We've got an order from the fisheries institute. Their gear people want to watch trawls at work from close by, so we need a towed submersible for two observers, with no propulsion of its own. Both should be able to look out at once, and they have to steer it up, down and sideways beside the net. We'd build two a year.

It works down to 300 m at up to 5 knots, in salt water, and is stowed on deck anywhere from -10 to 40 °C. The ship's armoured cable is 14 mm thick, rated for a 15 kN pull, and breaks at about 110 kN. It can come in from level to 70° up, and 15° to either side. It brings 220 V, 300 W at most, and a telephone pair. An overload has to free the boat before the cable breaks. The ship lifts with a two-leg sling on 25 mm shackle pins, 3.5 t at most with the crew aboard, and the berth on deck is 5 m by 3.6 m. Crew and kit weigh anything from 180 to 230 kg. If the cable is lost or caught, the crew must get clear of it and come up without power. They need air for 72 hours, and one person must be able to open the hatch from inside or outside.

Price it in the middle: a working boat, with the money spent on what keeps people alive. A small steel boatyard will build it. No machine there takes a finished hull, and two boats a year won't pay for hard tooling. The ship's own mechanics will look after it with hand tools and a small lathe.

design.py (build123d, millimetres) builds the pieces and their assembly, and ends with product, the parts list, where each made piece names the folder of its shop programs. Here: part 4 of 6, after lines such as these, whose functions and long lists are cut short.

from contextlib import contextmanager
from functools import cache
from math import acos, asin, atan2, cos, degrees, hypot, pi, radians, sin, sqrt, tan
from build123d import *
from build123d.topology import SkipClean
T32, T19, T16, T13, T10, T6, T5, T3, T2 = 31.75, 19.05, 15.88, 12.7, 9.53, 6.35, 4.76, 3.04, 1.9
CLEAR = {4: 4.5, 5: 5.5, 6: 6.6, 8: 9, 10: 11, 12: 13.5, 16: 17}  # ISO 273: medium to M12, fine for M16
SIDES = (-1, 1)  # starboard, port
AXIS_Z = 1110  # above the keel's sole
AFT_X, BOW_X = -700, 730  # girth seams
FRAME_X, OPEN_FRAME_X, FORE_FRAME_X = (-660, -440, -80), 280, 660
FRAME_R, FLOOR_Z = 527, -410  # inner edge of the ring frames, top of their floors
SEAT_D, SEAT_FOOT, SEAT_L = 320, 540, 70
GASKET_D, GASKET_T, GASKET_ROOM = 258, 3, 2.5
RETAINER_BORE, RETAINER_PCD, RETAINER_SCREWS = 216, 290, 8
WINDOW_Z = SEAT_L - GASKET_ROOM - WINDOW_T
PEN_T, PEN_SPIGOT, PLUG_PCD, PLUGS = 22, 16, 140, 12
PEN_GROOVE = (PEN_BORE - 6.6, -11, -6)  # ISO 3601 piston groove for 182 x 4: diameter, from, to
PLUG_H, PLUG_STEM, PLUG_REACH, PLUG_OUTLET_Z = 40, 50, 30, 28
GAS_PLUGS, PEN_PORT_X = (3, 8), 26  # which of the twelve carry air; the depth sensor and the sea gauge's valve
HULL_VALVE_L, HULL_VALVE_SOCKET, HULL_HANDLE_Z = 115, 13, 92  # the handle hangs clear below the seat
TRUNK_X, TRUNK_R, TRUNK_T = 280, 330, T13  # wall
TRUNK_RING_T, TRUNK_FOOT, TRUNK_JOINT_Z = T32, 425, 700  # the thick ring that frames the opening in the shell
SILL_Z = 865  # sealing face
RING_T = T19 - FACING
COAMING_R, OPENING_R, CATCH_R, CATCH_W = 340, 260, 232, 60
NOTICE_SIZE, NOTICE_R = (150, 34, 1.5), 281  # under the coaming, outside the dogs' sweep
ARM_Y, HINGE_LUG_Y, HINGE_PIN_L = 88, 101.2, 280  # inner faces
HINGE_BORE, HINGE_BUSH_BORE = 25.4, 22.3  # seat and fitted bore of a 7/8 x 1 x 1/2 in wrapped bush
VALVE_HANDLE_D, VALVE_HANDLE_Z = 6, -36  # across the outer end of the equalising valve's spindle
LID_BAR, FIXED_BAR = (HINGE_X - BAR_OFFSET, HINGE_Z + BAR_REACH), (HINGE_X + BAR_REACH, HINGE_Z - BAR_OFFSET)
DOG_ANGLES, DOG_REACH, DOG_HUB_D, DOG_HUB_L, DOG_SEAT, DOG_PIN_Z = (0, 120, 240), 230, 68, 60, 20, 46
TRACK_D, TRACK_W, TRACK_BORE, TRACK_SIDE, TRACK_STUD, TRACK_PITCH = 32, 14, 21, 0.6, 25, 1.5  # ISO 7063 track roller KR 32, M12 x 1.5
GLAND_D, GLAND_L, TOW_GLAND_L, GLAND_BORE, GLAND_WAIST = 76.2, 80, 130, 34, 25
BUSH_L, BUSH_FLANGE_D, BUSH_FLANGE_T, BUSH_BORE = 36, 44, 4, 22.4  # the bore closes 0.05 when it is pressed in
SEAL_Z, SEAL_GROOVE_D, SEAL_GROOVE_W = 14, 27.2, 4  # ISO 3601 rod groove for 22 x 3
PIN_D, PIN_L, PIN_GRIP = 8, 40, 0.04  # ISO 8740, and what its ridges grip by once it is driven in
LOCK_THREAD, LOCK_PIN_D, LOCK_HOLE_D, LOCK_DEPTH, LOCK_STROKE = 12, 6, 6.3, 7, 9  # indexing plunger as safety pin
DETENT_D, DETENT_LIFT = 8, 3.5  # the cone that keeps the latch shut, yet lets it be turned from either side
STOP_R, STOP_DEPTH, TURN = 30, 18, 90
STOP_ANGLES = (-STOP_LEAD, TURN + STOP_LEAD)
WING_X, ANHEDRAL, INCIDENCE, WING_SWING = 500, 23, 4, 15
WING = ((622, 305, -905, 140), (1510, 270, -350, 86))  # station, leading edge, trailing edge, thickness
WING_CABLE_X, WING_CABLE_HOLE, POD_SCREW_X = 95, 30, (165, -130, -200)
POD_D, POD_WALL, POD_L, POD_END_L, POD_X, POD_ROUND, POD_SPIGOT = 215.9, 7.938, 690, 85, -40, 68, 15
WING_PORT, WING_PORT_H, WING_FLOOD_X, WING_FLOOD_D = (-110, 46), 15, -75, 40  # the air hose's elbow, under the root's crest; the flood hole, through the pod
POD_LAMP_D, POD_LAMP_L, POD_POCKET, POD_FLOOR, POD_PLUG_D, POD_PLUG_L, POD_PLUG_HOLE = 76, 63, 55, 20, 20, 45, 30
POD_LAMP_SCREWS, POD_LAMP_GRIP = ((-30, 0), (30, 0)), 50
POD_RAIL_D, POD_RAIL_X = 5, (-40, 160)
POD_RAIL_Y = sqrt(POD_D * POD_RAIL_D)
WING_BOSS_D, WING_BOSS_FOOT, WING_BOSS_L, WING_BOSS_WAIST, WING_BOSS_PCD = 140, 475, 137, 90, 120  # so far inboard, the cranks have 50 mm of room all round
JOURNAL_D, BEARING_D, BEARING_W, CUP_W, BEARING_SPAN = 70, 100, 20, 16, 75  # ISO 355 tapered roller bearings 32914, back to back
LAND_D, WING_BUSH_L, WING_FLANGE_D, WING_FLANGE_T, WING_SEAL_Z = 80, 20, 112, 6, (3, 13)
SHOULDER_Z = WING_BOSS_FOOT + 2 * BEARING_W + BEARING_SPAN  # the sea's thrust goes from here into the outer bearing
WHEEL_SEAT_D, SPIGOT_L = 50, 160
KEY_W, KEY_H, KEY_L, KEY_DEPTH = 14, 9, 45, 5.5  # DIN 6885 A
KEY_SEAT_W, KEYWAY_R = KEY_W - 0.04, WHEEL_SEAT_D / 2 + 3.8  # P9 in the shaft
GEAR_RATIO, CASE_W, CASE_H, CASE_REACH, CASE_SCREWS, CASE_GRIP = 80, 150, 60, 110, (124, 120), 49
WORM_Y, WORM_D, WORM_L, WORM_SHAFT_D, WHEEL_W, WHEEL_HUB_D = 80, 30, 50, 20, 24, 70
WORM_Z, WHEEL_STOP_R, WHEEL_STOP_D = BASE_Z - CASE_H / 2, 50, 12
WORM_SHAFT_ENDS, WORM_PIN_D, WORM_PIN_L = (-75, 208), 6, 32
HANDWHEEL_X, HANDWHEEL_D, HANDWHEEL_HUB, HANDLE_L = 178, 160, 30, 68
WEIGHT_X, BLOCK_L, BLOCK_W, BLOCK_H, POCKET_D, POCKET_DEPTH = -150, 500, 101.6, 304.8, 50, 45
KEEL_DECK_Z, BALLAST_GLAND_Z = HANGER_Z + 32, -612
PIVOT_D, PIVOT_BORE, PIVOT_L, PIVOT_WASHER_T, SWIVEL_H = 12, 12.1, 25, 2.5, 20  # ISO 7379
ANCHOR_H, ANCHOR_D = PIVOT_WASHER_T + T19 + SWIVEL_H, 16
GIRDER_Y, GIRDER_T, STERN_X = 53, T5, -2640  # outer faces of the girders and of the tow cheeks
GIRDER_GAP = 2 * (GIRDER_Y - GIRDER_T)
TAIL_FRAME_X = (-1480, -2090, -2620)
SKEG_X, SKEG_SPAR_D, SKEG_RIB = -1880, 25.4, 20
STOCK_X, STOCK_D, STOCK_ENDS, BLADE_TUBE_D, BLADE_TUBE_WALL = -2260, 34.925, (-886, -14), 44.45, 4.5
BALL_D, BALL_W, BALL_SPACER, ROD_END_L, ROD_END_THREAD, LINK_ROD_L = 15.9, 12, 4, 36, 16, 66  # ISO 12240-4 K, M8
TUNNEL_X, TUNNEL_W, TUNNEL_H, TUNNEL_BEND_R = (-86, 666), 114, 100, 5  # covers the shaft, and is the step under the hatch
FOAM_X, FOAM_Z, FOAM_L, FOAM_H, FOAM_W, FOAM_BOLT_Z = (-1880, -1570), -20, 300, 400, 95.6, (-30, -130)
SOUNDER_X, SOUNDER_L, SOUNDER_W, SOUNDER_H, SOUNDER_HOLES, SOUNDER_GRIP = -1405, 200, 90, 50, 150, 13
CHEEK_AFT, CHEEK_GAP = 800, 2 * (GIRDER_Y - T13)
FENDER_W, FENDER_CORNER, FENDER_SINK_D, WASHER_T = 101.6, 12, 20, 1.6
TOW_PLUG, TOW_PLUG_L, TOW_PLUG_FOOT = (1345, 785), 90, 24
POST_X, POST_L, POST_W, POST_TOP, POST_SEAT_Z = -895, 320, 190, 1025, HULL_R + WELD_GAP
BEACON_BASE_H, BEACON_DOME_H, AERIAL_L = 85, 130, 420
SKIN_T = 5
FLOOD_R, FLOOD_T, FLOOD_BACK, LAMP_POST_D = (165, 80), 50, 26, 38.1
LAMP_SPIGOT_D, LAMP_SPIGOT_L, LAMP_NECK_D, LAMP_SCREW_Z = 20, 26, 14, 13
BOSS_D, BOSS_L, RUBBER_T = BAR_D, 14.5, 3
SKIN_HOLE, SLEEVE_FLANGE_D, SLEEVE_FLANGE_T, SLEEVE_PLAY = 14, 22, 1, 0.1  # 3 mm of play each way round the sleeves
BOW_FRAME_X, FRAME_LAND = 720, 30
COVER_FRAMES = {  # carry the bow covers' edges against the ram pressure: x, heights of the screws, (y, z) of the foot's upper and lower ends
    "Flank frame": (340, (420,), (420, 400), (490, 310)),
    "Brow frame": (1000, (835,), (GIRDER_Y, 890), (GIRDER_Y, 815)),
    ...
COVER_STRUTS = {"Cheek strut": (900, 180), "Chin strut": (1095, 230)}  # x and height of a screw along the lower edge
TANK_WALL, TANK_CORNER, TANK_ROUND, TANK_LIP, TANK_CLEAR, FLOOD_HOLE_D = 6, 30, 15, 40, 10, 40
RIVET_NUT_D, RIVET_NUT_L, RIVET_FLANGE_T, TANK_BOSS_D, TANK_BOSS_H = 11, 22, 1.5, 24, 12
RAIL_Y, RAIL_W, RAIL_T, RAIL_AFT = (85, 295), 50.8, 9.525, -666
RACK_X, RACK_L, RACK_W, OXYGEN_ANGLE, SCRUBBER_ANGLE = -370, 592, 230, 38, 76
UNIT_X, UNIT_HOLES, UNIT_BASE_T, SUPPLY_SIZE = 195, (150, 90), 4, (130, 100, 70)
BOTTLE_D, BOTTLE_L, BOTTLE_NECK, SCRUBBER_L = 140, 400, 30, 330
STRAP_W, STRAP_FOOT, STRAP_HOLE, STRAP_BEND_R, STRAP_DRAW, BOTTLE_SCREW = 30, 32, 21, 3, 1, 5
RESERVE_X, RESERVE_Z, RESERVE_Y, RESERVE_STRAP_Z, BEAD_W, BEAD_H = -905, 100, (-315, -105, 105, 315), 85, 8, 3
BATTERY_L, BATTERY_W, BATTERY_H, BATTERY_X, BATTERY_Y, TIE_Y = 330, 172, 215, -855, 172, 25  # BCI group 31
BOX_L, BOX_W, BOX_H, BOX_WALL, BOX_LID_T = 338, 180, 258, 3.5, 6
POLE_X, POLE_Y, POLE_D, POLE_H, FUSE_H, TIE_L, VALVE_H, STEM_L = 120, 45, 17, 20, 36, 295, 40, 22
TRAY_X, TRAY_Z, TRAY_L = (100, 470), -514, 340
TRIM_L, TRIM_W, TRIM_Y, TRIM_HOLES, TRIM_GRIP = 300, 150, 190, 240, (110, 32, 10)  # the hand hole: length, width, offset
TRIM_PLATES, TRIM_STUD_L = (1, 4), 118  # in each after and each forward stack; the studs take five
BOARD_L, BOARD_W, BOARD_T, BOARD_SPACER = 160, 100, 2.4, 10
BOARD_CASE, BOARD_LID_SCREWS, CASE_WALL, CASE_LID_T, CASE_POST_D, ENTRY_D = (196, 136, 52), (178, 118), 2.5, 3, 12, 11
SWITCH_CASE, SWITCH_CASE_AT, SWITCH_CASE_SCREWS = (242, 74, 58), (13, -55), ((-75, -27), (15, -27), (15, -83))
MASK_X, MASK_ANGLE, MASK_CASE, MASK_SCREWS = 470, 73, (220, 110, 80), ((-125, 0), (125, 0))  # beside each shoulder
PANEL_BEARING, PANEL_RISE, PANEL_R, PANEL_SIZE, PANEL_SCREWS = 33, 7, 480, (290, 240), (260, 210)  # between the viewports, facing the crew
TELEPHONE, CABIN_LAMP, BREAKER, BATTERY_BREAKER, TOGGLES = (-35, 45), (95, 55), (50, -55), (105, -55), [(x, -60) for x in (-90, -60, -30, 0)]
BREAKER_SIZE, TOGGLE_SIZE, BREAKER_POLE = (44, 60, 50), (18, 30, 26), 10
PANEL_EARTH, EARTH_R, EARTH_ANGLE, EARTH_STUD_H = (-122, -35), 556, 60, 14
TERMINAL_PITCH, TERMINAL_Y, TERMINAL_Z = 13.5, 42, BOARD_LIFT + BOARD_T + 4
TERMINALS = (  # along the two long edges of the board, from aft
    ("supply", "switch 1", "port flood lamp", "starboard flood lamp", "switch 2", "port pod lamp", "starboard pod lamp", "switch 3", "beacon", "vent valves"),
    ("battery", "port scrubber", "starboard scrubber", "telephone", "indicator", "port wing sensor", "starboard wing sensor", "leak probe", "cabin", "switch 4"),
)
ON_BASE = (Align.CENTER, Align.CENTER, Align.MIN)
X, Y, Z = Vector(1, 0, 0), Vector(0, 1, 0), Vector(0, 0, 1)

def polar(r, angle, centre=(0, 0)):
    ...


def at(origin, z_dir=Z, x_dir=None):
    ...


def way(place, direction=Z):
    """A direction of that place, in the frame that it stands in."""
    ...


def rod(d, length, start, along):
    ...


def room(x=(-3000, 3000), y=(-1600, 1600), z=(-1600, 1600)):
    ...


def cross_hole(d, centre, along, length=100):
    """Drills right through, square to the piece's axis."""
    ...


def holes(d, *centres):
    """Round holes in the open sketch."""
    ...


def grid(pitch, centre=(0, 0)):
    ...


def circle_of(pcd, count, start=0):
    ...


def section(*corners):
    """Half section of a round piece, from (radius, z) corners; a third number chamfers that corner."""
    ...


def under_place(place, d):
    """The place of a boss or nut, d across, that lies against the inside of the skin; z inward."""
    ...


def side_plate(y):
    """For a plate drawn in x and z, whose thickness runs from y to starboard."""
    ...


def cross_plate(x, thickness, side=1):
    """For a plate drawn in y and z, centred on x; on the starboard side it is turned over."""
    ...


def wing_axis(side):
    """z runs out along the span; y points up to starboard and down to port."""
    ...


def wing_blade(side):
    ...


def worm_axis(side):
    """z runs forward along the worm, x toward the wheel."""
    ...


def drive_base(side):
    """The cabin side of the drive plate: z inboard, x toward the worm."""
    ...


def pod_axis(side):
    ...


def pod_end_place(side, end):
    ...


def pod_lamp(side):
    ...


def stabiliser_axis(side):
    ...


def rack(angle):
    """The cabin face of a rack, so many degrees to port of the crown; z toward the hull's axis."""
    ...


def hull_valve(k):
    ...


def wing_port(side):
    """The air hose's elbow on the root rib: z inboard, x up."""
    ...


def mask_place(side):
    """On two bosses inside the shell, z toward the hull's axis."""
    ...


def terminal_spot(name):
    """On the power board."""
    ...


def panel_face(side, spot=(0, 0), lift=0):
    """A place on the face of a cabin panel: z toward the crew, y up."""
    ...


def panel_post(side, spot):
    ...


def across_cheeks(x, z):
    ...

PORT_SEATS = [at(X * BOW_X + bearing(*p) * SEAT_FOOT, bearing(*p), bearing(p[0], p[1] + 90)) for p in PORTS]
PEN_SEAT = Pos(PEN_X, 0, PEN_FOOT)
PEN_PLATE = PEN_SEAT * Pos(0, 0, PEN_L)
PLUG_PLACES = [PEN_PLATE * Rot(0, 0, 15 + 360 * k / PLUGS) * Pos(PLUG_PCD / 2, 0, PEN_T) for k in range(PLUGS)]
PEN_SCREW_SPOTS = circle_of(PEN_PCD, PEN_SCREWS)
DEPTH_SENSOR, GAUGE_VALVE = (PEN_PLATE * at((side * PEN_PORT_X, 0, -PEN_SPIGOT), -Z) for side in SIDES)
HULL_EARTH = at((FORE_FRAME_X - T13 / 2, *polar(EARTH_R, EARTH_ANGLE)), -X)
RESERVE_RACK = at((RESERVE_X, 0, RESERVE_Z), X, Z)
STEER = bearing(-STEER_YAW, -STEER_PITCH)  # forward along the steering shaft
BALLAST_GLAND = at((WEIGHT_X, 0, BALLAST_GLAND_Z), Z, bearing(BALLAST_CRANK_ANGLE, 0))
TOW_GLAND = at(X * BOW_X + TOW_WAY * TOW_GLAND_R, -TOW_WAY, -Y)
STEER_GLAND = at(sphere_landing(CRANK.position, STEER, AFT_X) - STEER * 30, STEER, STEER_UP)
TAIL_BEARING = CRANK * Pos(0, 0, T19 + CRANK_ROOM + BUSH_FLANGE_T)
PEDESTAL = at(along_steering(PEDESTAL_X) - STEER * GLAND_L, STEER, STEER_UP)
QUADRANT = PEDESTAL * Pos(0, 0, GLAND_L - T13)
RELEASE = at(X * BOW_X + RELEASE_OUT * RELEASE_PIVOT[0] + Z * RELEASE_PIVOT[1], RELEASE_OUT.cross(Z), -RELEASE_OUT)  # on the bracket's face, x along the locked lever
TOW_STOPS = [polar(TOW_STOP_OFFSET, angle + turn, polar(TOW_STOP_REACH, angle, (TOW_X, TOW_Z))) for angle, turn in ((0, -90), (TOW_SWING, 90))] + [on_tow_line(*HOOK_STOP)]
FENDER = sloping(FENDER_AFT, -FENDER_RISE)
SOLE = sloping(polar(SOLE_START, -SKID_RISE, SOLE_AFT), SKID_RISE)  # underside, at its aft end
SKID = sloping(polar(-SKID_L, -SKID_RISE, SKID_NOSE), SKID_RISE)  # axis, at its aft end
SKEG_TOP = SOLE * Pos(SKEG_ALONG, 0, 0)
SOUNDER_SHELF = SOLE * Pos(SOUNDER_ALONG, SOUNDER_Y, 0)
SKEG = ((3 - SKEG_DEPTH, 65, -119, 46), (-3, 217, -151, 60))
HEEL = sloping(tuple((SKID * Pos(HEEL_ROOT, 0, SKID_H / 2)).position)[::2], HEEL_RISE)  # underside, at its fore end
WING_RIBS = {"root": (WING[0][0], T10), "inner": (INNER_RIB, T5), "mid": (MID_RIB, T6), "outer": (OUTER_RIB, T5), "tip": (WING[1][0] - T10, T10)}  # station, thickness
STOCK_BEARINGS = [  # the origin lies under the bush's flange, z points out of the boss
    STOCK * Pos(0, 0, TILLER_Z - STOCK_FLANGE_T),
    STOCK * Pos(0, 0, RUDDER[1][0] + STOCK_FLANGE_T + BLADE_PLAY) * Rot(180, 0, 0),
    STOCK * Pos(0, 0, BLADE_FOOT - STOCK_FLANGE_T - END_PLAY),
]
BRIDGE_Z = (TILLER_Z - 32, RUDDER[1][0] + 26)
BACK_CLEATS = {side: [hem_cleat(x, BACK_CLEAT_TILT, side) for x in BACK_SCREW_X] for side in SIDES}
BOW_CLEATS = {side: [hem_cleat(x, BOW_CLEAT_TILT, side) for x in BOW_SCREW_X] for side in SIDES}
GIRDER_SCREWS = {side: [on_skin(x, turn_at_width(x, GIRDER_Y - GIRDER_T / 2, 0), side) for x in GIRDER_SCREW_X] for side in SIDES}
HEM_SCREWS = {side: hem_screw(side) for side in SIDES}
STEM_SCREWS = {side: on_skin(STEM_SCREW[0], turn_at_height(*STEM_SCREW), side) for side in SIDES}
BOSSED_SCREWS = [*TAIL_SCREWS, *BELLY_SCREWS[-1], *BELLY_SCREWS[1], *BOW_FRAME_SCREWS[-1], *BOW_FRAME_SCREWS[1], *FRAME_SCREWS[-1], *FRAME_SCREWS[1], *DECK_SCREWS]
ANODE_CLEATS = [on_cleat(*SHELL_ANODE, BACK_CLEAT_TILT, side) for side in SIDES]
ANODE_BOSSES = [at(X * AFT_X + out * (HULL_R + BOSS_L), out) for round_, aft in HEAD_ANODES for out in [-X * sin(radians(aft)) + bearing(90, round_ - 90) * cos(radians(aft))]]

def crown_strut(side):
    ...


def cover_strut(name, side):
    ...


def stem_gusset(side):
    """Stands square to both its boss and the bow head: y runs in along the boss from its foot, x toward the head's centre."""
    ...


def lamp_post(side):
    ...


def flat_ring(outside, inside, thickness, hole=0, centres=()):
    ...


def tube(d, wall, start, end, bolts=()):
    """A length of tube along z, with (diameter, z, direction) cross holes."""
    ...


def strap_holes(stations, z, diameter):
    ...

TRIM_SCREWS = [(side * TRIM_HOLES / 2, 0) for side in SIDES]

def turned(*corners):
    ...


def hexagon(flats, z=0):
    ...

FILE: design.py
def make_gearbox_case():
    """Stands on z = 0 with its worm toward x; the wheel's slot runs over its stop pin."""
    with BuildPart() as case:
        with BuildSketch():
            with Locations((-CASE_W / 2, 0)):
                RectangleRounded(CASE_W / 2 + CASE_REACH, CASE_W, 12, align=(Align.MIN, Align.CENTER))
            holes(WHEEL_HUB_D + 0.1, (0, 0))
        extrude(amount=CASE_H)
        with Locations((0, 0, CASE_H / 2)):
            Cylinder(WORM_Y - WORM_D / 2 + 2, WHEEL_W + 0.2, mode=Mode.SUBTRACT)
        for d, length in ((WORM_D + 2, WORM_L + 0.2), (WORM_SHAFT_D + 0.1, CASE_W)):
            cross_hole(d, (WORM_Y, 0, CASE_H / 2), Y, length)
        add(rod(WHEEL_STOP_D, CASE_H, (-WHEEL_STOP_R, 0, 0), Z))
        with Locations(*((*p, CASE_H) for p in grid(CASE_SCREWS[::-1]))):
            CounterBoreHole(CLEAR[10] / 2, 9, CASE_H - CASE_GRIP)
    return case.part


def make_gearbox_wheel():
    """The hollow output with its plain wheel, whose teeth aren't drawn."""
    with BuildPart() as wheel:
        with BuildSketch():
            Circle(WORM_Y - WORM_D / 2 - 0.1)
            with BuildLine(mode=Mode.PRIVATE) as travel:
                CenterArc((0, 0), WHEEL_STOP_R, 90 - WING_SWING, 2 * WING_SWING)
            SlotArc(travel.line.edge(), WHEEL_STOP_D + 0.04, mode=Mode.SUBTRACT)
        extrude(amount=WHEEL_W / 2, both=True)
        Cylinder(WHEEL_HUB_D / 2, CASE_H - 1)
        Cylinder(WHEEL_SEAT_D / 2, CASE_H, mode=Mode.SUBTRACT)
        add(room((0, KEYWAY_R), (-KEY_W / 2, KEY_W / 2)), mode=Mode.SUBTRACT)  # DIN 6885 hub keyway
    return wheel.part


def make_gearbox_worm():
    with BuildPart() as worm:
        add(rod(WORM_SHAFT_D, WORM_SHAFT_ENDS[1] - WORM_SHAFT_ENDS[0], Z * WORM_SHAFT_ENDS[0], Z))
        Cylinder(WORM_D / 2, WORM_L)
        cross_hole(WORM_PIN_D, (0, 0, HANDWHEEL_X + HANDWHEEL_HUB / 2), X)
    return worm.part


def make_rod_end():
    """The ball's axis is z; the tapped shank runs along x."""
    with BuildPart() as housing:
        Cylinder(12, 9)
        add(rod(12.5, ROD_END_L - 14, (14, 0, 0), X))
        with Locations((12, 0, 0)):
            Box(8, 10, 8)
        Sphere(BALL_D / 2 + 0.03, mode=Mode.SUBTRACT)
        add(rod(8, ROD_END_THREAD, (ROD_END_L, 0, 0), -X), mode=Mode.SUBTRACT)
    return housing.part


def make_rod_end_ball():
    with BuildPart() as ball:
        Sphere(BALL_D / 2)
        Box(BALL_D + 1, BALL_D + 1, BALL_W, mode=Mode.INTERSECT)
        Cylinder(8.05 / 2, BALL_W, mode=Mode.SUBTRACT)
    return ball.part


def make_plunger_body(pin):
    with BuildPart() as sleeve:
        extrude(hexagon(14), 10)
        add(rod(LOCK_THREAD, 18, (0, 0, 0), -Z))
        Cylinder(pin / 2 + 0.03, 40, mode=Mode.SUBTRACT)
    return sleeve.part


def make_safety_pin():
    """The plunger's sprung pin, with its knob."""
    tip = -T19 - BUSH_FLANGE_T - LOCK_DEPTH
    return turned((0, tip), (LOCK_PIN_D / 2, tip, 0.5), (LOCK_PIN_D / 2, 10), (6, 10), (6, 18), (12, 22), (12, 30, 2), (0, 30))


def make_detent_pin():
    """Its cone sits on the rim of the boss's hole."""
    tip = -T19 - BUSH_FLANGE_T - LOCK_HOLE_D / 2
    return turned((0, tip), (DETENT_D / 2, tip + DETENT_D / 2), (DETENT_D / 2, 10.5), (6, 10.5), (6, 14, 1), (0, 14))


def make_shoulder_screw():
    """ISO 7379; its shoulder's end lies on z = 0."""
    blank = on_stud(10, 12, (PIVOT_D / 2, 0), (PIVOT_D / 2, PIVOT_L), (9, PIVOT_L), (9, PIVOT_L + 9, 1), (0, PIVOT_L + 9))
    with BuildPart() as screw:
        add(blank)
        extrude(hexagon(6, PIVOT_L + 9), -5, mode=Mode.SUBTRACT)
    return screw.part


def make_cable_post(height):
    """A push-pull cable passes through it along x, so high over its foot."""
    blank = on_stud(8, 9, (ANCHOR_D / 2, 0), (ANCHOR_D / 2, height + 8, 1), (0, height + 8))
    with BuildPart() as post:
        add(blank)
        cross_hole(9, (0, 0, height), X)
    return post.part


def on_stud(d, length, *body):
    """A round fitting that stands on z = 0 with its threaded stud below."""
    return turned((0, -length), (d / 2, -length, 1), (d / 2, 0), *body)


def make_connector(stem):
    """Bulkhead connector or elbow; its outlet points along x."""
    body = on_stud(12, stem, (11, 0), (11, PLUG_H, 3), (0, PLUG_H))
    with BuildPart() as connector:
        add([body, rod(16, PLUG_REACH, (0, 0, PLUG_OUTLET_Z), X)])
    return connector.part


def make_track_stud():
    """Its shoulder lies on z = 0."""
    end = TRACK_W + 2 * TRACK_SIDE
    blank = on_stud(12, TRACK_STUD, (TRACK_BORE / 2, 0), (TRACK_BORE / 2, end), (0, end))
    with BuildPart() as stud:
        add(blank)
        extrude(hexagon(6, end), -6, mode=Mode.SUBTRACT)
    return stud.part


def make_track_roller():
    """With its needles."""
    bore, far = TRACK_BORE / 2 + 0.02, TRACK_SIDE + TRACK_W
    return turned((bore, TRACK_SIDE), (TRACK_D / 2, TRACK_SIDE, 0.6), (TRACK_D / 2, far, 0.6), (bore, far))


def make_hinge_bush():
    bore, outside = HINGE_BUSH_BORE / 2, HINGE_BORE / 2 + 0.02
    return turned((bore, 0), (outside, 0, 0.5), (outside, T13, 0.5), (bore, T13))


def make_cable_gland():
    blank = turned((3.6, -9), (8, -9, 1), (8, 0), (9, 0), (9, 20, 3), (3.6, 20))
    with BuildPart() as gland:
        extrude(hexagon(20), 5)
        Cylinder(3.6, 20, mode=Mode.SUBTRACT)
        add(blank)
    return gland.part


def make_banjo_elbow():
    """Its hose tail swivels, and points along x."""
    body = on_stud(12, 9, (10, 0), (10, WING_PORT_H, 1), (0, WING_PORT_H))
    with BuildPart() as elbow:
        add([body, rod(10, 22, (0, 0, WING_PORT_H / 2), X)])
    return elbow.part


def make_tow_plug():
    """Its foot stands on z = 0; the cable's half pulls out along x."""
    with BuildPart() as plug:
        Box(30, 28, TOW_PLUG_FOOT, align=ON_BASE)
        add(rod(20, TOW_PLUG_L, (-TOW_PLUG_L / 2, 0, TOW_PLUG_FOOT + 4), X))
        add(rod(8, 14, (0, 0, 0), Z), mode=Mode.SUBTRACT)
    return plug.part


def make_depth_sensor():
    return on_stud(12, 16, (12, 0), (12, 50, 2), (0, 50))


def make_needle_valve():
    return on_stud(12, 16, (11, 0), (11, 30), (5, 30), (5, 38), (17, 38, 2), (17, 50, 2), (0, 50))


def make_equalising_valve():
    """Its spindle runs on through the stud, to a second handle outside."""
    valve = make_needle_valve()
    with BuildPart() as through:
        add([valve, rod(10, 6 - VALVE_HANDLE_Z, (0, 0, 0), -Z)])
        cross_hole(VALVE_HANDLE_D, (0, 0, VALVE_HANDLE_Z), Y)
    return through.part


def make_relief_valve():
    return on_stud(12, 16, (11, 0), (11, 8), (20, 14), (20, 44, 3), (0, 44))


def make_hull_valve():
    """Its union nut goes on the stem of a gas fitting, with the handle set outward; its hose leaves along z."""
    blank = turned((6, 0), (10, 0), (10, HULL_VALVE_L, 1), (0, HULL_VALVE_L), (0, HULL_VALVE_SOCKET + 1), (6, HULL_VALVE_SOCKET + 1))
    with BuildPart() as valve:
        add([blank, rod(8, 30, (0, 0, HULL_HANDLE_Z), X)])
        with Locations((32, 0, HULL_HANDLE_Z)):
            Box(8, 12, 56)
    return valve.part


def make_earth_stud():
    return on_stud(6, 10, (7, 0), (7, EARTH_STUD_H, 1), (0, EARTH_STUD_H))


def make_battery_fuse():
    """Clamps on the pole."""
    with BuildPart() as fuse:
        Box(30, 30, FUSE_H, align=ON_BASE)
        add(rod(POLE_D, POLE_H + 2, (0, 0, 0), Z), mode=Mode.SUBTRACT)
    return fuse.part


def make_pod_lamp():
    """Its grooved rim stands proud, for the fingers; the lead's plug sits on its back."""
    r = POD_LAMP_D / 2
    blank = turned((0, -POD_PLUG_L), (POD_PLUG_D / 2, -POD_PLUG_L, 2), (POD_PLUG_D / 2, 0), (r, 0, 1), (r, POD_POCKET), (r - 1.5, POD_POCKET + 2), (r, POD_POCKET + 4), (r, POD_LAMP_L, 1), (22, POD_LAMP_L), (22, POD_LAMP_L - 3), (0, POD_LAMP_L - 3))
    with BuildPart() as lamp:
        add(blank)
        with Locations(*((*p, POD_LAMP_L) for p in POD_LAMP_SCREWS)):
            CounterBoreHole(CLEAR[6] / 2, 5.5, POD_LAMP_L - POD_LAMP_GRIP)
    return lamp.part


def make_flood_lamp():
    shank, neck = LAMP_SPIGOT_D / 2 - 0.03, LAMP_NECK_D / 2
    spigot = turned((0, -LAMP_SPIGOT_L), (shank, -LAMP_SPIGOT_L, 1), *((r, side * 4.2 - LAMP_SCREW_Z) for side in SIDES for r in (shank, neck)[::-side]), (shank, 0), (0, 0))
    with BuildPart() as lamp:
        with BuildSketch():
            Ellipse(*FLOOD_R)
        extrude(amount=FLOOD_T)
        with BuildSketch(Plane.XY.offset(FLOOD_T)):
            Ellipse(FLOOD_R[0] - 12, FLOOD_R[1] - 12)
        extrude(amount=-3, mode=Mode.SUBTRACT)
        add(spigot)
    return lamp.part


def make_beacon_base():
    return on_stud(16, 20, (88, 0), (88, 36, 6), (62, 62), (62, BEACON_BASE_H), (0, BEACON_BASE_H))


def make_beacon_dome():
    with BuildPart() as dome:
        Cylinder(58, BEACON_DOME_H, align=ON_BASE)
        fillet(dome.edges().sort_by(Axis.Z)[-1], 50)
    return dome.part


def make_aerial():
    return on_stud(16, 20, (18, 0), (18, 50), (9, 80), (8, AERIAL_L, 3), (0, AERIAL_L))


def make_hydrophone():
    body = on_stud(16, 24, (20, 0), (20, 14), (52, 24), (52, 70), (0, 70))
    with BuildPart() as hydrophone:
        add(body)
        fillet(hydrophone.edges().sort_by(Axis.Z)[-1], 30)
    return hydrophone.part


def make_echo_sounder():
    with BuildPart() as sounder:
        with BuildSketch():
            SlotOverall(SOUNDER_L, SOUNDER_W)
        extrude(amount=SOUNDER_H)
        fillet(sounder.edges().group_by(Axis.Z)[-1], 10)
        with Locations(*((side * SOUNDER_HOLES / 2, 0, SOUNDER_H) for side in SIDES)):
            CounterBoreHole(CLEAR[6] / 2, 6, SOUNDER_H - SOUNDER_GRIP)
    return sounder.part


def make_anode():
    return turned((CLEAR[6] / 2, 0), (55, 0), (50, 28, 6), (15, 28), (12, SKIN_T), (CLEAR[6] / 2, SKIN_T))


def make_gas_bottle():
    """Along z from its foot, with the stop valve in its neck."""
    with BuildPart() as bottle:
        Cylinder(BOTTLE_D / 2, BOTTLE_L, align=ON_BASE)
        fillet(bottle.edges().filter_by(GeomType.CIRCLE), 55)
        add(rod(32, BOTTLE_NECK, (0, 0, BOTTLE_L), Z))
    return bottle.part


def make_scrubber():
    """Soda lime canister with its fan on top."""
    return turned((0, 0), (BOTTLE_D / 2, 0, 6), (BOTTLE_D / 2, SCRUBBER_L - 35, 6), (55, SCRUBBER_L - 35), (55, SCRUBBER_L), (48, SCRUBBER_L), (48, SCRUBBER_L - 6), (0, SCRUBBER_L - 6))


def unit_base():
    with BuildSketch() as base:
        RectangleRounded(UNIT_HOLES[0] + 20, UNIT_HOLES[1] + 20, 6)
        holes(CLEAR[4], *grid(UNIT_HOLES))
    return base.sketch


def make_oxygen_controller():
    """Regulator, bellows housing and two gauges on their frame."""
    with BuildPart() as controller:
        extrude(unit_base(), UNIT_BASE_T)
        add([rod(d, h, (x, y, 0), Z) for d, h, x, y in ((44, 85, -50, 0), (64, 100, 42, 0), (40, 40, -12, 32), (40, 40, -12, -32))])
    return controller.part


def make_power_supply():
    with BuildPart() as supply:
        extrude(unit_base(), UNIT_BASE_T)
        Box(*SUPPLY_SIZE, align=ON_BASE)
    return supply.part


def make_washer(bore, outside, thickness):
    """ISO 7089"""
    return flat_ring(outside, bore, thickness)


def make_grommet():
    neck = WING_CABLE_HOLE / 2 + 0.2
    return turned((11, -9), (neck, -9, 1), (neck, 0), (18, 0), (18, 3, 1), (11, 3))


def make_cover_sleeve():
    """The screw clamps it, not the panel, which is free to grow and shrink."""
    return turned((3.2, -SKIN_T), (4, -SKIN_T), (4, SLEEVE_PLAY), (SLEEVE_FLANGE_D / 2, SLEEVE_PLAY), (SLEEVE_FLANGE_D / 2, SLEEVE_FLANGE_T), (3.2, SLEEVE_FLANGE_T))


def make_rubber_washer():
    return flat_ring(34, CLEAR[16], RUBBER_T)


def make_board_spacer():
    return tube(8, 1.85, 0, BOARD_SPACER)


def open_case(size, posts):
    """A moulded box with its floor on z = 0, and M4 inserts in its posts."""
    length, width, height = size
    with BuildPart() as case:
        with BuildSketch():
            RectangleRounded(length, width, 6)
        extrude(amount=height)
        offset(amount=-CASE_WALL, openings=case.faces().sort_by(Axis.Z)[-1])
        with Locations(*posts):
            Cylinder(CASE_POST_D / 2, height, align=ON_BASE)
        add([rod(4, 12, (*p, height), -Z) for p in posts], mode=Mode.SUBTRACT)
    return case.part


def make_board_case():
    """Each terminal's lead comes in through a membrane of its own; the membranes aren't drawn."""
    box = open_case(BOARD_CASE, grid(BOARD_LID_SCREWS))
    with BuildPart() as case:
        add(box)
        for p in grid(UNIT_HOLES):
            cross_hole(CLEAR[4], (*p, 0), Z, 4 * CASE_WALL)
        for name in TERMINALS[0]:
            cross_hole(ENTRY_D, (terminal_spot(name)[0], 0, TERMINAL_Z), Y, 2 * BOARD_CASE[1])
    return case.part


def make_board_lid():
    with BuildPart() as lid:
        with BuildSketch():
            RectangleRounded(*BOARD_CASE[:2], 6)
            holes(CLEAR[4], *grid(BOARD_LID_SCREWS))
        extrude(amount=CASE_LID_T)
    return lid.part


def make_switch_case():
    """Its rim lies on the back of the panel, round the breakers and switches; the membranes in its floor aren't drawn."""
    middle = Vector(SWITCH_CASE_AT)
    box = open_case(SWITCH_CASE, [tuple(Vector(p) - middle)[:2] for p in SWITCH_CASE_SCREWS])
    with BuildPart() as case:
        add(box)
        for p in (*TOGGLES, *((x + side * BREAKER_POLE, y) for x, y in (BREAKER, BATTERY_BREAKER) for side in SIDES)):
            cross_hole(ENTRY_D, Vector(p) - middle, Z, 4 * CASE_WALL)
    return case.part


def make_breathing_set():
    """In its wall case."""
    with BuildPart() as case:
        with BuildSketch():
            RectangleRounded(2 * MASK_SCREWS[1][0] + 24, 60, 10)
            holes(CLEAR[6], *MASK_SCREWS)
        extrude(amount=UNIT_BASE_T)
        with BuildSketch():
            RectangleRounded(*MASK_CASE[:2], 20)
        extrude(amount=MASK_CASE[2])
        fillet(case.edges().group_by(Axis.Z)[-1], 10)
    return case.part


def make_battery():
    with BuildPart() as battery:
        Box(BATTERY_L, BATTERY_W, BATTERY_H, align=ON_BASE)
        fillet(battery.edges().filter_by(Axis.Z), 8)
        add([rod(POLE_D, POLE_H, (side * POLE_X, POLE_Y, BATTERY_H), Z) for side in SIDES])
    return battery.part


def make_battery_box():
    with BuildPart() as box:
        with BuildSketch():
            RectangleRounded(BOX_L, BOX_W, 10)
        extrude(amount=BOX_H)
        offset(amount=-BOX_WALL, openings=box.faces().sort_by(Axis.Z)[-1])
    return box.part


def make_battery_lid():
    """Its pad, which houses the recombiner, holds the battery down; the leads pass two glands."""
    with BuildPart() as lid:
        with BuildSketch():
            RectangleRounded(BOX_L, BOX_W, 10)
            holes(8, (-POLE_X, POLE_Y), (POLE_X, POLE_Y))
        extrude(amount=BOX_LID_T)
        with BuildSketch():
            RectangleRounded(120, BOX_W - 2 * BOX_WALL - 0.4, 5)
        extrude(amount=BOX_WALL + BATTERY_H - BOX_H)
    return lid.part


def make_reserve_canister():
    """Along z about its middle; its two beads lie over and under the rack's edges."""
    r, end, bead = BOTTLE_D / 2, BOTTLE_L / 2, RACK_W / 2 + 1
    half = [(0, end), (r, end, 6), (r, bead + BEAD_W), (r + BEAD_H, bead + BEAD_W), (r + BEAD_H, bead), (r, bead)]
    return turned(*half, *((c[0], -c[1], *c[2:]) for c in half[::-1]))


def make_rivet_nut():
    """Closed at its end; its flange stands on z = 0."""
    return turned((0, -RIVET_NUT_L), (RIVET_NUT_D / 2, -RIVET_NUT_L, 1), (RIVET_NUT_D / 2, 0), (8, 0), (8, RIVET_FLANGE_T), (4, RIVET_FLANGE_T), (4, -16), (0, -16))


def make_tank_boss():
    return turned((8, -TANK_WALL), (TANK_BOSS_D / 2, -TANK_WALL), (TANK_BOSS_D / 2, 0), (18, 0), (18, TANK_BOSS_H), (8, TANK_BOSS_H))


def make_cabin_lamp():
    return on_stud(16, STEM_L, (28, 0), (28, 18, 6), (0, 18))


def make_vent_valve():
    return on_stud(16, 18, (20, 0), (20, VALVE_H, 3), (0, VALVE_H))


def make_gauge(depth=32):
    return on_stud(16, STEM_L, (40, 0), (40, depth, 2), (35, depth), (35, depth - 3), (0, depth - 3))


def make_charging_valve():
    return on_stud(16, STEM_L, (13, 0), (13, 14), (15, 14), (15, 36, 2), (0, 36))


def make_blow_valve():
    return on_stud(16, STEM_L, (18, 0), (18, 36), (6, 36), (6, 50), (28, 50, 2), (28, 62, 2), (0, 62))


def make_telephone():
    with BuildPart() as telephone:
        Box(170, 110, 55, align=ON_BASE)
        fillet(telephone.edges().filter_by(Axis.Z), 10)
        add([rod(16, STEM_L, (0, 0, 0), -Z), rod(24, 14, (55, 0, 55), Z)])
        add(rod(70, 3, (-30, 0, 55), -Z), mode=Mode.SUBTRACT)
    return telephone.part


def make_toggle(d, size):
    """Body of that size behind the panel, at z below 0; the bushing and the lever stand out in front."""
    with BuildPart() as switch:
        Box(*size, align=(Align.CENTER, Align.CENTER, Align.MAX))
        revolve(section((0, 0), (d / 2, 0), (d / 2, 13, 1), (d / 6, 13), (d / 4, 13 + 1.5 * d, 1), (0, 13 + 1.5 * d)), Axis.Z)
    return switch.part


def make_notice_plate():
    """Its engraved words aren't drawn."""
    length, width, thickness = NOTICE_SIZE
    with BuildPart() as plate:
        with BuildSketch():
            RectangleRounded(length, width, 3)
        extrude(amount=thickness)
    return plate.part


def make_leak_probe():
    return on_stud(6, 10, (10, 0), (10, 25, 2), (0, 25))


def make_buoyancy_block():
    with BuildPart() as block:
        with BuildSketch():
            RectangleRounded(FOAM_L, FOAM_H, 10)
            holes(10.4, *((0, z - FOAM_Z) for z in FOAM_BOLT_Z))
        extrude(amount=FOAM_W / 2, both=True)
    return block.part


# ---------------------------------------------------------------- laying out: each copy with its body, its joins and its way in
PLACES, BODIES, JOINS, ORDER, NAMED = {}, {"hull": []}, [], [], {}
OPEN_BODIES, OPEN_GROUPS = ["hull"], [ORDER]
HERE, FLIP = Location(), Rot(180, 0, 0)
UP, AHEAD = Z * 1600, X * 3000


def numbers(vector, digits=3):
    return [round(v, digits) + 0 for v in Vector(vector)]


def spot(point):
    """A point, counted from the floor."""
    return numbers(Vector(point) + Z * AXIS_Z)


def motion(moves):
    moves = [m for m in ([moves] if isinstance(moves, Vector) else moves) if m.length > 0.01]
    if len(moves) == 1:
        return {"from": numbers(moves[0].normalized(), 6), "travel": round(moves[0].length)}
    return {"path": [numbers(m) for m in moves]} if moves else {}


def put(name, place, moves=(), along_with=False, **joins):
    """One more copy; moves lead from its place outward. along_with: it comes in with the copy before."""
    PLACES.setdefault(name, []).append(Pos(0, 0, AXIS_Z) * place)
    copy = f"{name}-{len(PLACES[name])}"
    BODIES.setdefault(OPEN_BODIES[-1], []).append(copy)
    JOINS.extend([copy, other, how] for how, others in joins.items() for other in ([others] if isinstance(others, str) else others))
    if along_with:
        OPEN_GROUPS[-1][-1]["put"].append(copy)
    else:
        OPEN_GROUPS[-1].append({"put": [copy], **motion(moves)})
    return copy


def put_along(name, place, travel=200, **joins):
    """A copy that comes in along its own z axis."""
    return put(name, place, way(place) * travel, **joins)


def put_set(name, places, moves):
    """Copies that don't touch each other and come in side by side."""
    return [put(name, place, moves, along_with=k > 0) for k, place in enumerate(places)]


@contextmanager
def body(name):
    OPEN_BODIES.append(name)
    yield
    OPEN_BODIES.pop()


@contextmanager
def group(name, moves, **words):
    """What is built on the bench and goes in as one."""
    OPEN_GROUPS.append([])
    yield
    steps = OPEN_GROUPS.pop()
    OPEN_GROUPS[-1] += [{"group": name, "steps": steps}, {"put": ["@" + name], **motion(moves), **words}]


def by_hatch(middle, *moves):
    """Those moves, then to the middle of the cabin, along it and up through the trunk."""
    middle = sum(moves, middle.position if isinstance(middle, Location) else Vector(middle))
    return [*moves, Vector(0, -middle.Y, 120 - middle.Z), X * (TRUNK_X - 12 - middle.X), UP]


def put_inside(name, place, lift=70, **joins):
    """A small copy in the cabin, which goes on along its own z axis."""
    return put(name, place, by_hatch(place, way(place) * lift), **joins)


def pair(inner, thickness):
    """Two upright plates whose inner faces lie so far to starboard and to port."""
    return [side_plate(-inner), side_plate(inner + thickness)]


def pin_place(place, z, length=PIN_L, along=Y):
    """Of a pin across the shaft at z; it is driven in from that side."""
    return place * at(Z * z - along * (length / 2), along)


def cross_pin(place, z, shaft, along=Y, inside=False):
    pin = pin_place(place, z, along=along)
    return put_inside("Cross pin", pin, press=shaft) if inside else put_along("Cross pin", pin, 300, press=shaft)


def sealed_bush(name, place, boss, moves, seal=None, seal_z=(SEAL_Z,)):
    if not seal:
        return put(name, place, moves, press=boss)
    with group(f"{name.lower()} {len(PLACES.get(name, [])) + 1}", moves):
        copy = put(name, place, press=boss)
        for z in seal_z[::-1]:
            put_along(seal, place * Pos(0, 0, -z), 60, press=copy)
    return copy


def fit_gland(name, gland, length=GLAND_L, seal="Gland seal", stops=True, inside=True, wet_moves=None, lift=70):
    """Both bushes of the boss of that name, and the pins that stop its lever."""
    wet, dry = gland * FLIP, gland * Pos(0, 0, length)
    inward = (lambda place: by_hatch(place, way(place) * lift)) if inside else (lambda place: way(place) * 300)
    sealed_bush("Gland bush", wet, NAMED[name], wet_moves or way(wet) * 800, seal)
    NAMED[name + " bush"] = sealed_bush("Gland bush", dry, NAMED[name], inward(dry), seal)
    pins = [dry * Pos(*polar(STOP_R, angle), -STOP_DEPTH) for angle in STOP_ANGLES if stops]
    NAMED[name + " stops"] = [put("Stop pin", place, inward(place), press=NAMED[name]) for place in pins]


def weld_hull():
    lower = put("Lower shell", HERE)
    frames = [put("Ring frame", cross_plate(x, T13), UP, weld=lower) for x in FRAME_X]
    frames += [put(name, cross_plate(x, T13), UP, weld=lower) for name, x in (("Open frame", OPEN_FRAME_X), ("Fore frame", FORE_FRAME_X))]
    for x in TRAY_X:
        put("Trim tray", Pos(x, 0, TRAY_Z - T10), UP, weld=lower)
    for y in (side * y for side in SIDES for y in RAIL_Y):
        put("Couch rail", Pos(RAIL_AFT, y, FLOOR_Z), AHEAD, weld=frames)
    for angle in (side * a for side in SIDES for a in (OXYGEN_ANGLE, SCRUBBER_ANGLE)):
        put("Rack", rack(angle) * Pos(0, 0, -T5), [way(rack(angle)) * 20, -AHEAD], weld=frames[:3])
    put("Tunnel", at((sum(TUNNEL_X) / 2, 0, FLOOR_Z + TUNNEL_H), -Z, Y), AHEAD, weld=frames[2:])
    with group("upper shell", UP):  # the seat is welded from both sides and inspected on the bench
        upper = put("Upper shell", HERE, weld=[lower, *frames])
        put("Penetrator seat", PEN_SEAT, UP, weld=upper)
    for side in SIDES:
        for p in MASK_SCREWS:
            boss = mask_place(side) * Pos(*p)
            put("Cover boss", boss * FLIP, [way(boss) * 200, AHEAD], weld=upper)
    ring = put("Trunk ring", Pos(TRUNK_X, 0, TRUNK_FOOT), UP, weld=[upper, frames[3]])
    with group("trunk", UP):  # faced and grooved as one, before it goes on the hull
        trunk = put("Trunk", Pos(TRUNK_X, 0, TRUNK_JOINT_Z), weld=ring)
        coaming = put("Coaming", Pos(TRUNK_X, 0, SILL_Z - RING_T), UP, weld=trunk)
    for angle in DOG_ANGLES:
        put("Catch", Pos(TRUNK_X, 0, SILL_Z) * Rot(0, 0, angle) * at(X * CATCH_R, X, Y), UP, weld=coaming)
    with group("hinge lugs", X * -1600):
        bar = put("Spring bar", at((FIXED_BAR[0], 0, FIXED_BAR[1]), Y))
        for side, place in zip(SIDES, pair(HINGE_LUG_Y, T13)):
            put("Hinge lug", place, Y * side * 100, weld=[bar, trunk])
    for side in SIDES:
        put_along("Wing boss", wing_axis(side) * Pos(0, 0, WING_BOSS_FOOT), 500, weld=lower)
    NAMED["ballast"] = put("Gland boss", BALLAST_GLAND, -UP, weld=lower)
    with group("aft head", -AHEAD):
        aft = put("Aft head", Pos(AFT_X, 0, 0), weld=[lower, upper])
        put("Reserve rack", RESERVE_RACK * Pos(0, 0, -T5), AHEAD, weld=aft)
    NAMED["steering"] = put_along("Gland boss", STEER_GLAND, -500, weld=aft)
    with group("battery shelf", [Z * 150, AHEAD]):  # through the open bow, once the aft girth seam is finished on both sides
        shelf = put("Battery shelf", Pos(0, 0, FLOOR_Z - T6), weld=[frames[0], aft])
        put("Battery cradle", Pos(BATTERY_X, 0, FLOOR_Z), UP, weld=shelf)
    with group("bow head", AHEAD):
        bow = put("Bow head", Pos(BOW_X, 0, 0), weld=[lower, upper])
        pedestal = put("Pedestal", QUADRANT, -AHEAD, weld=bow)
        NAMED["pedestal"] = put_along("Gland boss", PEDESTAL * Rot(0, 0, -TURN / 2), -600, weld=pedestal)
        put("Release bracket", RELEASE * Pos(0, 0, -T13), [Z * -100, -AHEAD], weld=bow)
        for side in SIDES:
            for p in grid(PANEL_SCREWS):
                put("Panel post", panel_post(side, p)[0], [way(panel_face(side)) * 100, -AHEAD], weld=bow)
    for seat in PORT_SEATS:
        put_along("Window seat", seat, 500, weld=bow)
    NAMED["tow"] = put_along("Tow gland boss", TOW_GLAND, -500, weld=bow)
    put("Aft lug", side_plate(T19 / 2), UP, weld=[upper, aft])
    put("Fore lug", side_plate(T19 / 2), UP, weld=[upper, bow])
    web = put("Post web", side_plate(T10 / 2), UP, weld=aft)
    put("Post seat", Pos(POST_X, 0, POST_SEAT_Z), UP, weld=web)
    for seat in ANODE_BOSSES:
        put_along("Cover boss", seat * FLIP, -300, weld=aft)
    for name, tops, shell in (("Back cleat", ANODE_CLEATS, lower), ("Back cleat", [*BACK_CLEATS[-1], *BACK_CLEATS[1]], upper), ("Bow cleat", [*BOW_CLEATS[-1], *BOW_CLEATS[1]], upper)):
        for top in tops:
            put(name, top * side_plate(T19 / 2), way(top) * 300, weld=shell)


def weld_snout():
    for side, place in zip(SIDES, pair(CHEEK_GAP / 2, T13)):
        put("Tow cheek", place, Y * side * 900, weld="Bow head-1")
        put("Bow frame", cross_plate(BOW_FRAME_X, T5, side), Y * side * 900, weld=["Upper shell-1", "Fore lug-1"])
    cheeks = ["Tow cheek-1", "Tow cheek-2"]
    for x, z in TOW_STOPS:
        put_along("Tow stop", across_cheeks(x, z), 900, weld=cheeks)
    put_along("Fender plate", FENDER, -900, weld=cheeks)
    for side, cheek in zip(SIDES, cheeks):
        for name, (x, _, (foot, _), _) in COVER_FRAMES.items():
            put(name, cross_plate(x, T5, side), Y * side * 900, weld=cheek if foot == GIRDER_Y else "Upper shell-1")
        for name in COVER_STRUTS:
            put_along(name, cover_strut(name, side)[0], -600, weld="Bow head-1")
        gusset = put("Stem gusset", stem_gusset(side)[0] * Pos(0, 0, -T5 / 2), Y * side * 900, weld="Bow head-1")
        put_along("Cover boss", under_place(STEM_SCREWS[side], BOSS_D), -900, weld=gusset)
        put_along("Lamp post", lamp_post(side)[0], -600, weld="Bow head-1")

def weld_keel_and_tail():
    hull, aft = ["Lower shell-1", "Aft head-1"], "Aft head-1"
    port = put("Port keel plate", HERE, -UP, weld=hull)
    deck = put("Keel deck", Pos(WEIGHT_X, 0, KEEL_DECK_Z), Y * -900, weld=port)
    wedge = put("Fore ballast", HERE, Y * -900, weld=port)
    starboard = put("Starboard keel plate", HERE, [Y * -30, -UP], weld=[*hull, port, deck, wedge])
    put("Aft ballast", HERE, -UP, weld=[port, starboard])
    girders = [put("Tail girder", place, -AHEAD, weld=aft) for place in pair(GIRDER_GAP / 2, GIRDER_T)]
    sole = put_along("Sole plate", SOLE, -900, weld=girders)
    put("Sounder shelf", SOUNDER_SHELF, Y * -900, weld=girders[0])
    for z, bearing_place in zip(BRIDGE_Z, STOCK_BEARINGS):
        with group(f"bridge at {z}", way(bearing_place) * 900):
            bridge = put("Stock bridge", Pos(STOCK_X, 0, z), weld=girders)
            put_along("Stock boss", bearing_place, weld=bridge)
    put_along("Stabiliser socket", stabiliser_axis(1), 900, weld=girders)
    for name, x in zip(("Fore tail frame", "Mid tail frame", "Transom"), TAIL_FRAME_X):
        for side, girder in zip(SIDES, girders):
            put(name, cross_plate(x, T5, side), Y * side * 900, weld=girder)
    NAMED["tail bearing"] = put("Gland boss", TAIL_BEARING, [STEER * -80, Y * 900], weld="Mid tail frame-2")
    with group("skeg", way(SKEG_TOP) * -900):
        spar = put("Skeg spar", SKEG_TOP, weld=sole)
        put_along("Skeg foot rib", SKEG_TOP * Pos(0, 0, SKEG[0][0] + SKEG_RIB), -200, weld=spar)
        put_along("Skeg head rib", SKEG_TOP * Pos(0, 0, SKEG[1][0] - SKEG_RIB - T5), weld=spar)
    with group("skid", -UP):
        skid = put("Skid", SKID, weld=[port, starboard, spar])
        heel = put_along("Heel", HEEL, weld=skid)
        put_along("Stock boss", STOCK_BEARINGS[2], weld=heel)


def weld_cover_bosses():
    for screw in BOSSED_SCREWS:
        x, k = screw.position.X, 1 if screw.position.Y < 0 else 2
        stands = {"Transom": TAIL_FRAME_X[2], "Mid tail frame": TAIL_FRAME_X[1], "Fore tail frame": TAIL_FRAME_X[0], "Bow frame": BOW_FRAME_X} | {name: row[0] for name, row in COVER_FRAMES.items()}
        under = f"Tow cheek-{k}" if abs(screw.position.Y) < GIRDER_Y else next(f"{name}-{k}" for name, station in stands.items() if abs(x - station) < 20)
        put_along("Cover boss", under_place(screw, BOSS_D), -900, weld=under)
    for k, side in enumerate(SIDES, 1):
        for screw, under in ((HEM_SCREWS[side], "Aft head-1"), *((screw, f"Tail girder-{k}") for screw in GIRDER_SCREWS[side])):
            put_along("Cover boss", under_place(screw, BOSS_D), -900, weld=under)
        put_along("Crown strut", crown_strut(side)[0], -600, weld="Upper shell-1")


def close_hull():
    for seat in PORT_SEATS:
        for name, z in (("Window", WINDOW_Z), ("Window gasket", SEAT_L - GASKET_ROOM), ("Window retainer", SEAT_L)):
            put_along(name, seat * Pos(0, 0, z), 700)
        put_set("Window screw", [seat * Pos(*p, SEAT_L + T13) for p in circle_of(RETAINER_PCD, RETAINER_SCREWS)], way(seat) * 700)
    with group("penetrator", [Z * 50, Y * 900]):
        plate = put("Penetrator plate", PEN_PLATE)
        put_along("Penetrator seal", PEN_PLATE * Pos(0, 0, sum(PEN_GROOVE[1:]) / 2), -60, press=plate)
        put_set("Connector", [place for k, place in enumerate(PLUG_PLACES) if k not in GAS_PLUGS], Z * 100)
        put_set("Gas fitting", [PLUG_PLACES[k] for k in GAS_PLUGS], Z * 100)
        put_set("Thin nut M12", [PLUG_PLACES[k] * Pos(0, 0, -PEN_T - PEN_SPIGOT) * FLIP for k in GAS_PLUGS], Z * -100)
    put_set("Penetrator screw", [PEN_PLATE * Pos(*p, PEN_T) for p in PEN_SCREW_SPOTS], UP)
    put_inside("Depth sensor", DEPTH_SENSOR)
    put_inside("Gauge valve", GAUGE_VALVE)
    for k in GAS_PLUGS:
        put_inside("Hull valve", hull_valve(k))
    put_inside("Earth stud", HULL_EARTH, 30)
    fit_gland("ballast", BALLAST_GLAND, stops=False)
    fit_gland("tow", TOW_GLAND, TOW_GLAND_L)
    fit_gland("steering", STEER_GLAND, stops=False, wet_moves=[STEER * -50, Y * 900], lift=450)
    fit_gland("pedestal", PEDESTAL * Rot(0, 0, -TURN / 2), seal=None, wet_moves=by_hatch(PEDESTAL, STEER * -70))
    for end, place in ((-1, TAIL_BEARING * FLIP), (1, TAIL_BEARING * Pos(0, 0, GLAND_L))):
        put("Gland bush", place, [STEER * end * 50, Y * 900], press=NAMED["tail bearing"])


def sag(d, radius):
    """How far a head or nut, d across, stands off the inside of a cylinder."""
    return radius - sqrt(radius**2 - (d / 2) ** 2)


def fit_wing(side, name):
    axis, blade, worm, base, out = wing_axis(side), wing_blade(side), worm_axis(side), drive_base(side), way(wing_axis(side))
    boss = f"Wing boss-{SIDES.index(side) + 1}"

    def bearing_at(place, moves):
        put("Bearing cup", place, moves, press=boss)
        with body(f"{name} wing"):
            put("Bearing cone", place, along_with=True)

    bearing_at(axis * Pos(0, 0, SHOULDER_Z - BEARING_W), out * 900)
    sealed_bush("Wing bush", axis * Pos(0, 0, WING_BOSS_FOOT + WING_BOSS_L), boss, out * 900, "Wing seal", WING_SEAL_Z)
    with body(f"{name} wing"):
        with group(f"{name} wing", out * 900):
            spar = put("Wing spar", axis)
            shaft = put_along("Wing shaft", axis, -400, weld=spar)
            ribs = [put(f"Wing {which} rib", blade * Pos(0, 0, z) * (Pos(0, 0, thickness) * FLIP if (which, side) == ("root", 1) else HERE), out * 1000, weld=spar) for which, (z, thickness) in WING_RIBS.items()]
            for y in SIDES:
                put("Pod rail", blade * at((0, y * POD_RAIL_Y, WING[1][0] + POD_RAIL_D / 2), X), out * 100, weld=ribs[-1])
            put_along("Cable gland", blade * Pos(WING_CABLE_X, 0, sum(WING_RIBS["root"])), 60)
            put_along("Banjo elbow", wing_port(side), 60)
            for one, (z, thickness) in zip(ribs[1:], list(WING_RIBS.values())[1:]):
                put_along("Grommet", blade * Pos(WING_CABLE_X, 0, z) * (FLIP if one == ribs[-1] else Pos(0, 0, thickness)), 60, press=one)
            skin_a = put("Wing skin A", blade, way(blade, Y) * 300, glue=ribs)
            put("Wing skin B", blade, way(blade, Y) * -300, glue=[*ribs, skin_a])
            with group(f"{name} pod", out * 300):
                pod = put("Pod tube", pod_axis(side))
                for end_name, end in (("Pod tail", -1), ("Pod nose", 1)):
                    put_along(end_name, pod_end_place(side, end), weld=pod)
            put_set("Pod screw", [blade * Pos(x, 0, WING[1][0] + POD_WALL + sag(13, POD_D / 2 - POD_WALL)) for x in POD_SCREW_X], out * 300)
            lamp = pod_lamp(side)
            put_along("Pod lamp", lamp)
            put_set("Pod lamp screw", [lamp * Pos(*p, POD_LAMP_GRIP) for p in POD_LAMP_SCREWS], way(lamp) * 200)
    inner = axis * Pos(0, 0, WING_BOSS_FOOT + BEARING_W) * FLIP
    bearing_at(inner, by_hatch(inner, out * -150))
    with body(f"{name} wing"):
        put_inside("Shaft nut", inner * Pos(0, 0, BEARING_W), 130)
        key = axis * at((WHEEL_SEAT_D / 2 - KEY_DEPTH, 0, WORM_Z), X, Z)
        put("Wheel key", key, by_hatch(key, X * 15, out * -150), press=shaft)
    put_inside("Drive plate", base * Pos(0, 0, -T13), 130)
    for p in circle_of(WING_BOSS_PCD, 4, 45):
        put_inside("Drive plate screw", base * Pos(*p), 120)
    case = put("Gearbox case", base, by_hatch(worm * Pos(0, 0, 70), out * -150))
    with body(f"{name} wing"):
        wheel = put("Gearbox wheel", axis * at(Z * WORM_Z, Z * side, X), along_with=True)
    with body(f"{name} handwheel"):
        worm_shaft = put("Gearbox worm", worm, along_with=True)
    for p in grid(CASE_SCREWS[::-1]):
        put_inside("Gearbox screw", base * Pos(*p, CASE_GRIP), 120)
    with body(f"{name} handwheel"):
        handwheel = worm * Pos(0, 0, HANDWHEEL_X) * Rot(0, 0, 90)
        put("Wing handwheel", handwheel, by_hatch(handwheel * Pos(0, 0, HANDWHEEL_HUB), X * 32, out * -250))
        pin = pin_place(worm, HANDWHEEL_X + HANDWHEEL_HUB / 2, WORM_PIN_L, X)
        put_inside("Worm pin", pin, 40, press=worm_shaft)
    NAMED[f"{name} gears"], NAMED[f"{name} stop"] = [wheel, worm_shaft], [wheel, case]


def strapped(vessel, places, moves):
    """Straps over a vessel, with their screws; moves gives the way in for a place."""
    for place in places:
        put("Bottle strap", place, moves(place), clamp=vessel)
        put_set("Strap screw", [place * Pos(*p, STRAP_DRAW + T2) for p in strap_holes([0], 0, BOTTLE_D)], moves(place))


def lying(plate, x):
    """For a bottle that lies on that plate, its foot at x."""
    return plate * at((x, 0, BOTTLE_D / 2), X, Y)


def from_rack(place):
    return by_hatch(place, way(place) * 200)


def battery_place(side):
    return Pos(BATTERY_X, side * BATTERY_Y, FLOOR_Z) * Rot(0, 0, 90 - 90 * side)


def stow_cabin():
    for place, plates in ((Pos(x, side * TRIM_Y, TRAY_Z), plates) for x, plates in zip(TRAY_X, TRIM_PLATES) for side in SIDES):
        studs, moves = [place * Pos(*p) for p in TRIM_SCREWS], by_hatch(place, Z * 260, X * (TRUNK_X - place.position.X))
        put_set("Trim stud", [stud * Pos(0, 0, TRIM_STUD_L - T10) for stud in studs], moves)
        for k in range(plates):
            put("Trim weight", place * Pos(0, 0, k * T19) * Rot(0, 0, 180 * k), moves)
        for name, z in (("Washer", 0), ("Lock nut M8", WASHER_T)):
            put_set(name, [stud * Pos(0, 0, plates * T19 + z) for stud in studs], moves)
    for k, side in enumerate(SIDES, 1):
        place = battery_place(side)
        with group(f"battery {k}", by_hatch(place * Pos(0, 0, BOX_H / 2), Z * 30, X * 450, Z * 200)):
            put("Battery box", place)
            battery = put_along("Battery", place * Pos(0, 0, BOX_WALL), 400)
            if side > 0:
                put_along("Battery fuse", place * Pos(POLE_X, POLE_Y, BOX_WALL + BATTERY_H), clamp=battery)
            put_along("Battery lid", place * Pos(0, 0, BOX_H))
    clamp = Pos(BATTERY_X, 0, FLOOR_Z + BOX_H + BOX_LID_T)
    for side in SIDES:
        top = Pos(BATTERY_X, side * TIE_Y, FLOOR_Z - T6 + TIE_L)
        put("Tie rod", top, by_hatch(top * Pos(0, 0, -TIE_L / 2), Z * 60, X * 400))
    put_inside("Battery clamp", clamp)
    for side in SIDES:
        put_inside("Lock nut M8", clamp * Pos(0, side * TIE_Y, T10))
    for y in RESERVE_Y:
        plate = RESERVE_RACK * Pos(0, y, 0)
        canister = put("Reserve canister", lying(plate, 0), by_hatch(lying(plate, 0), X * 200))
        strapped(canister, [plate * Pos(end * RESERVE_STRAP_Z, 0, 0) for end in SIDES], from_rack)
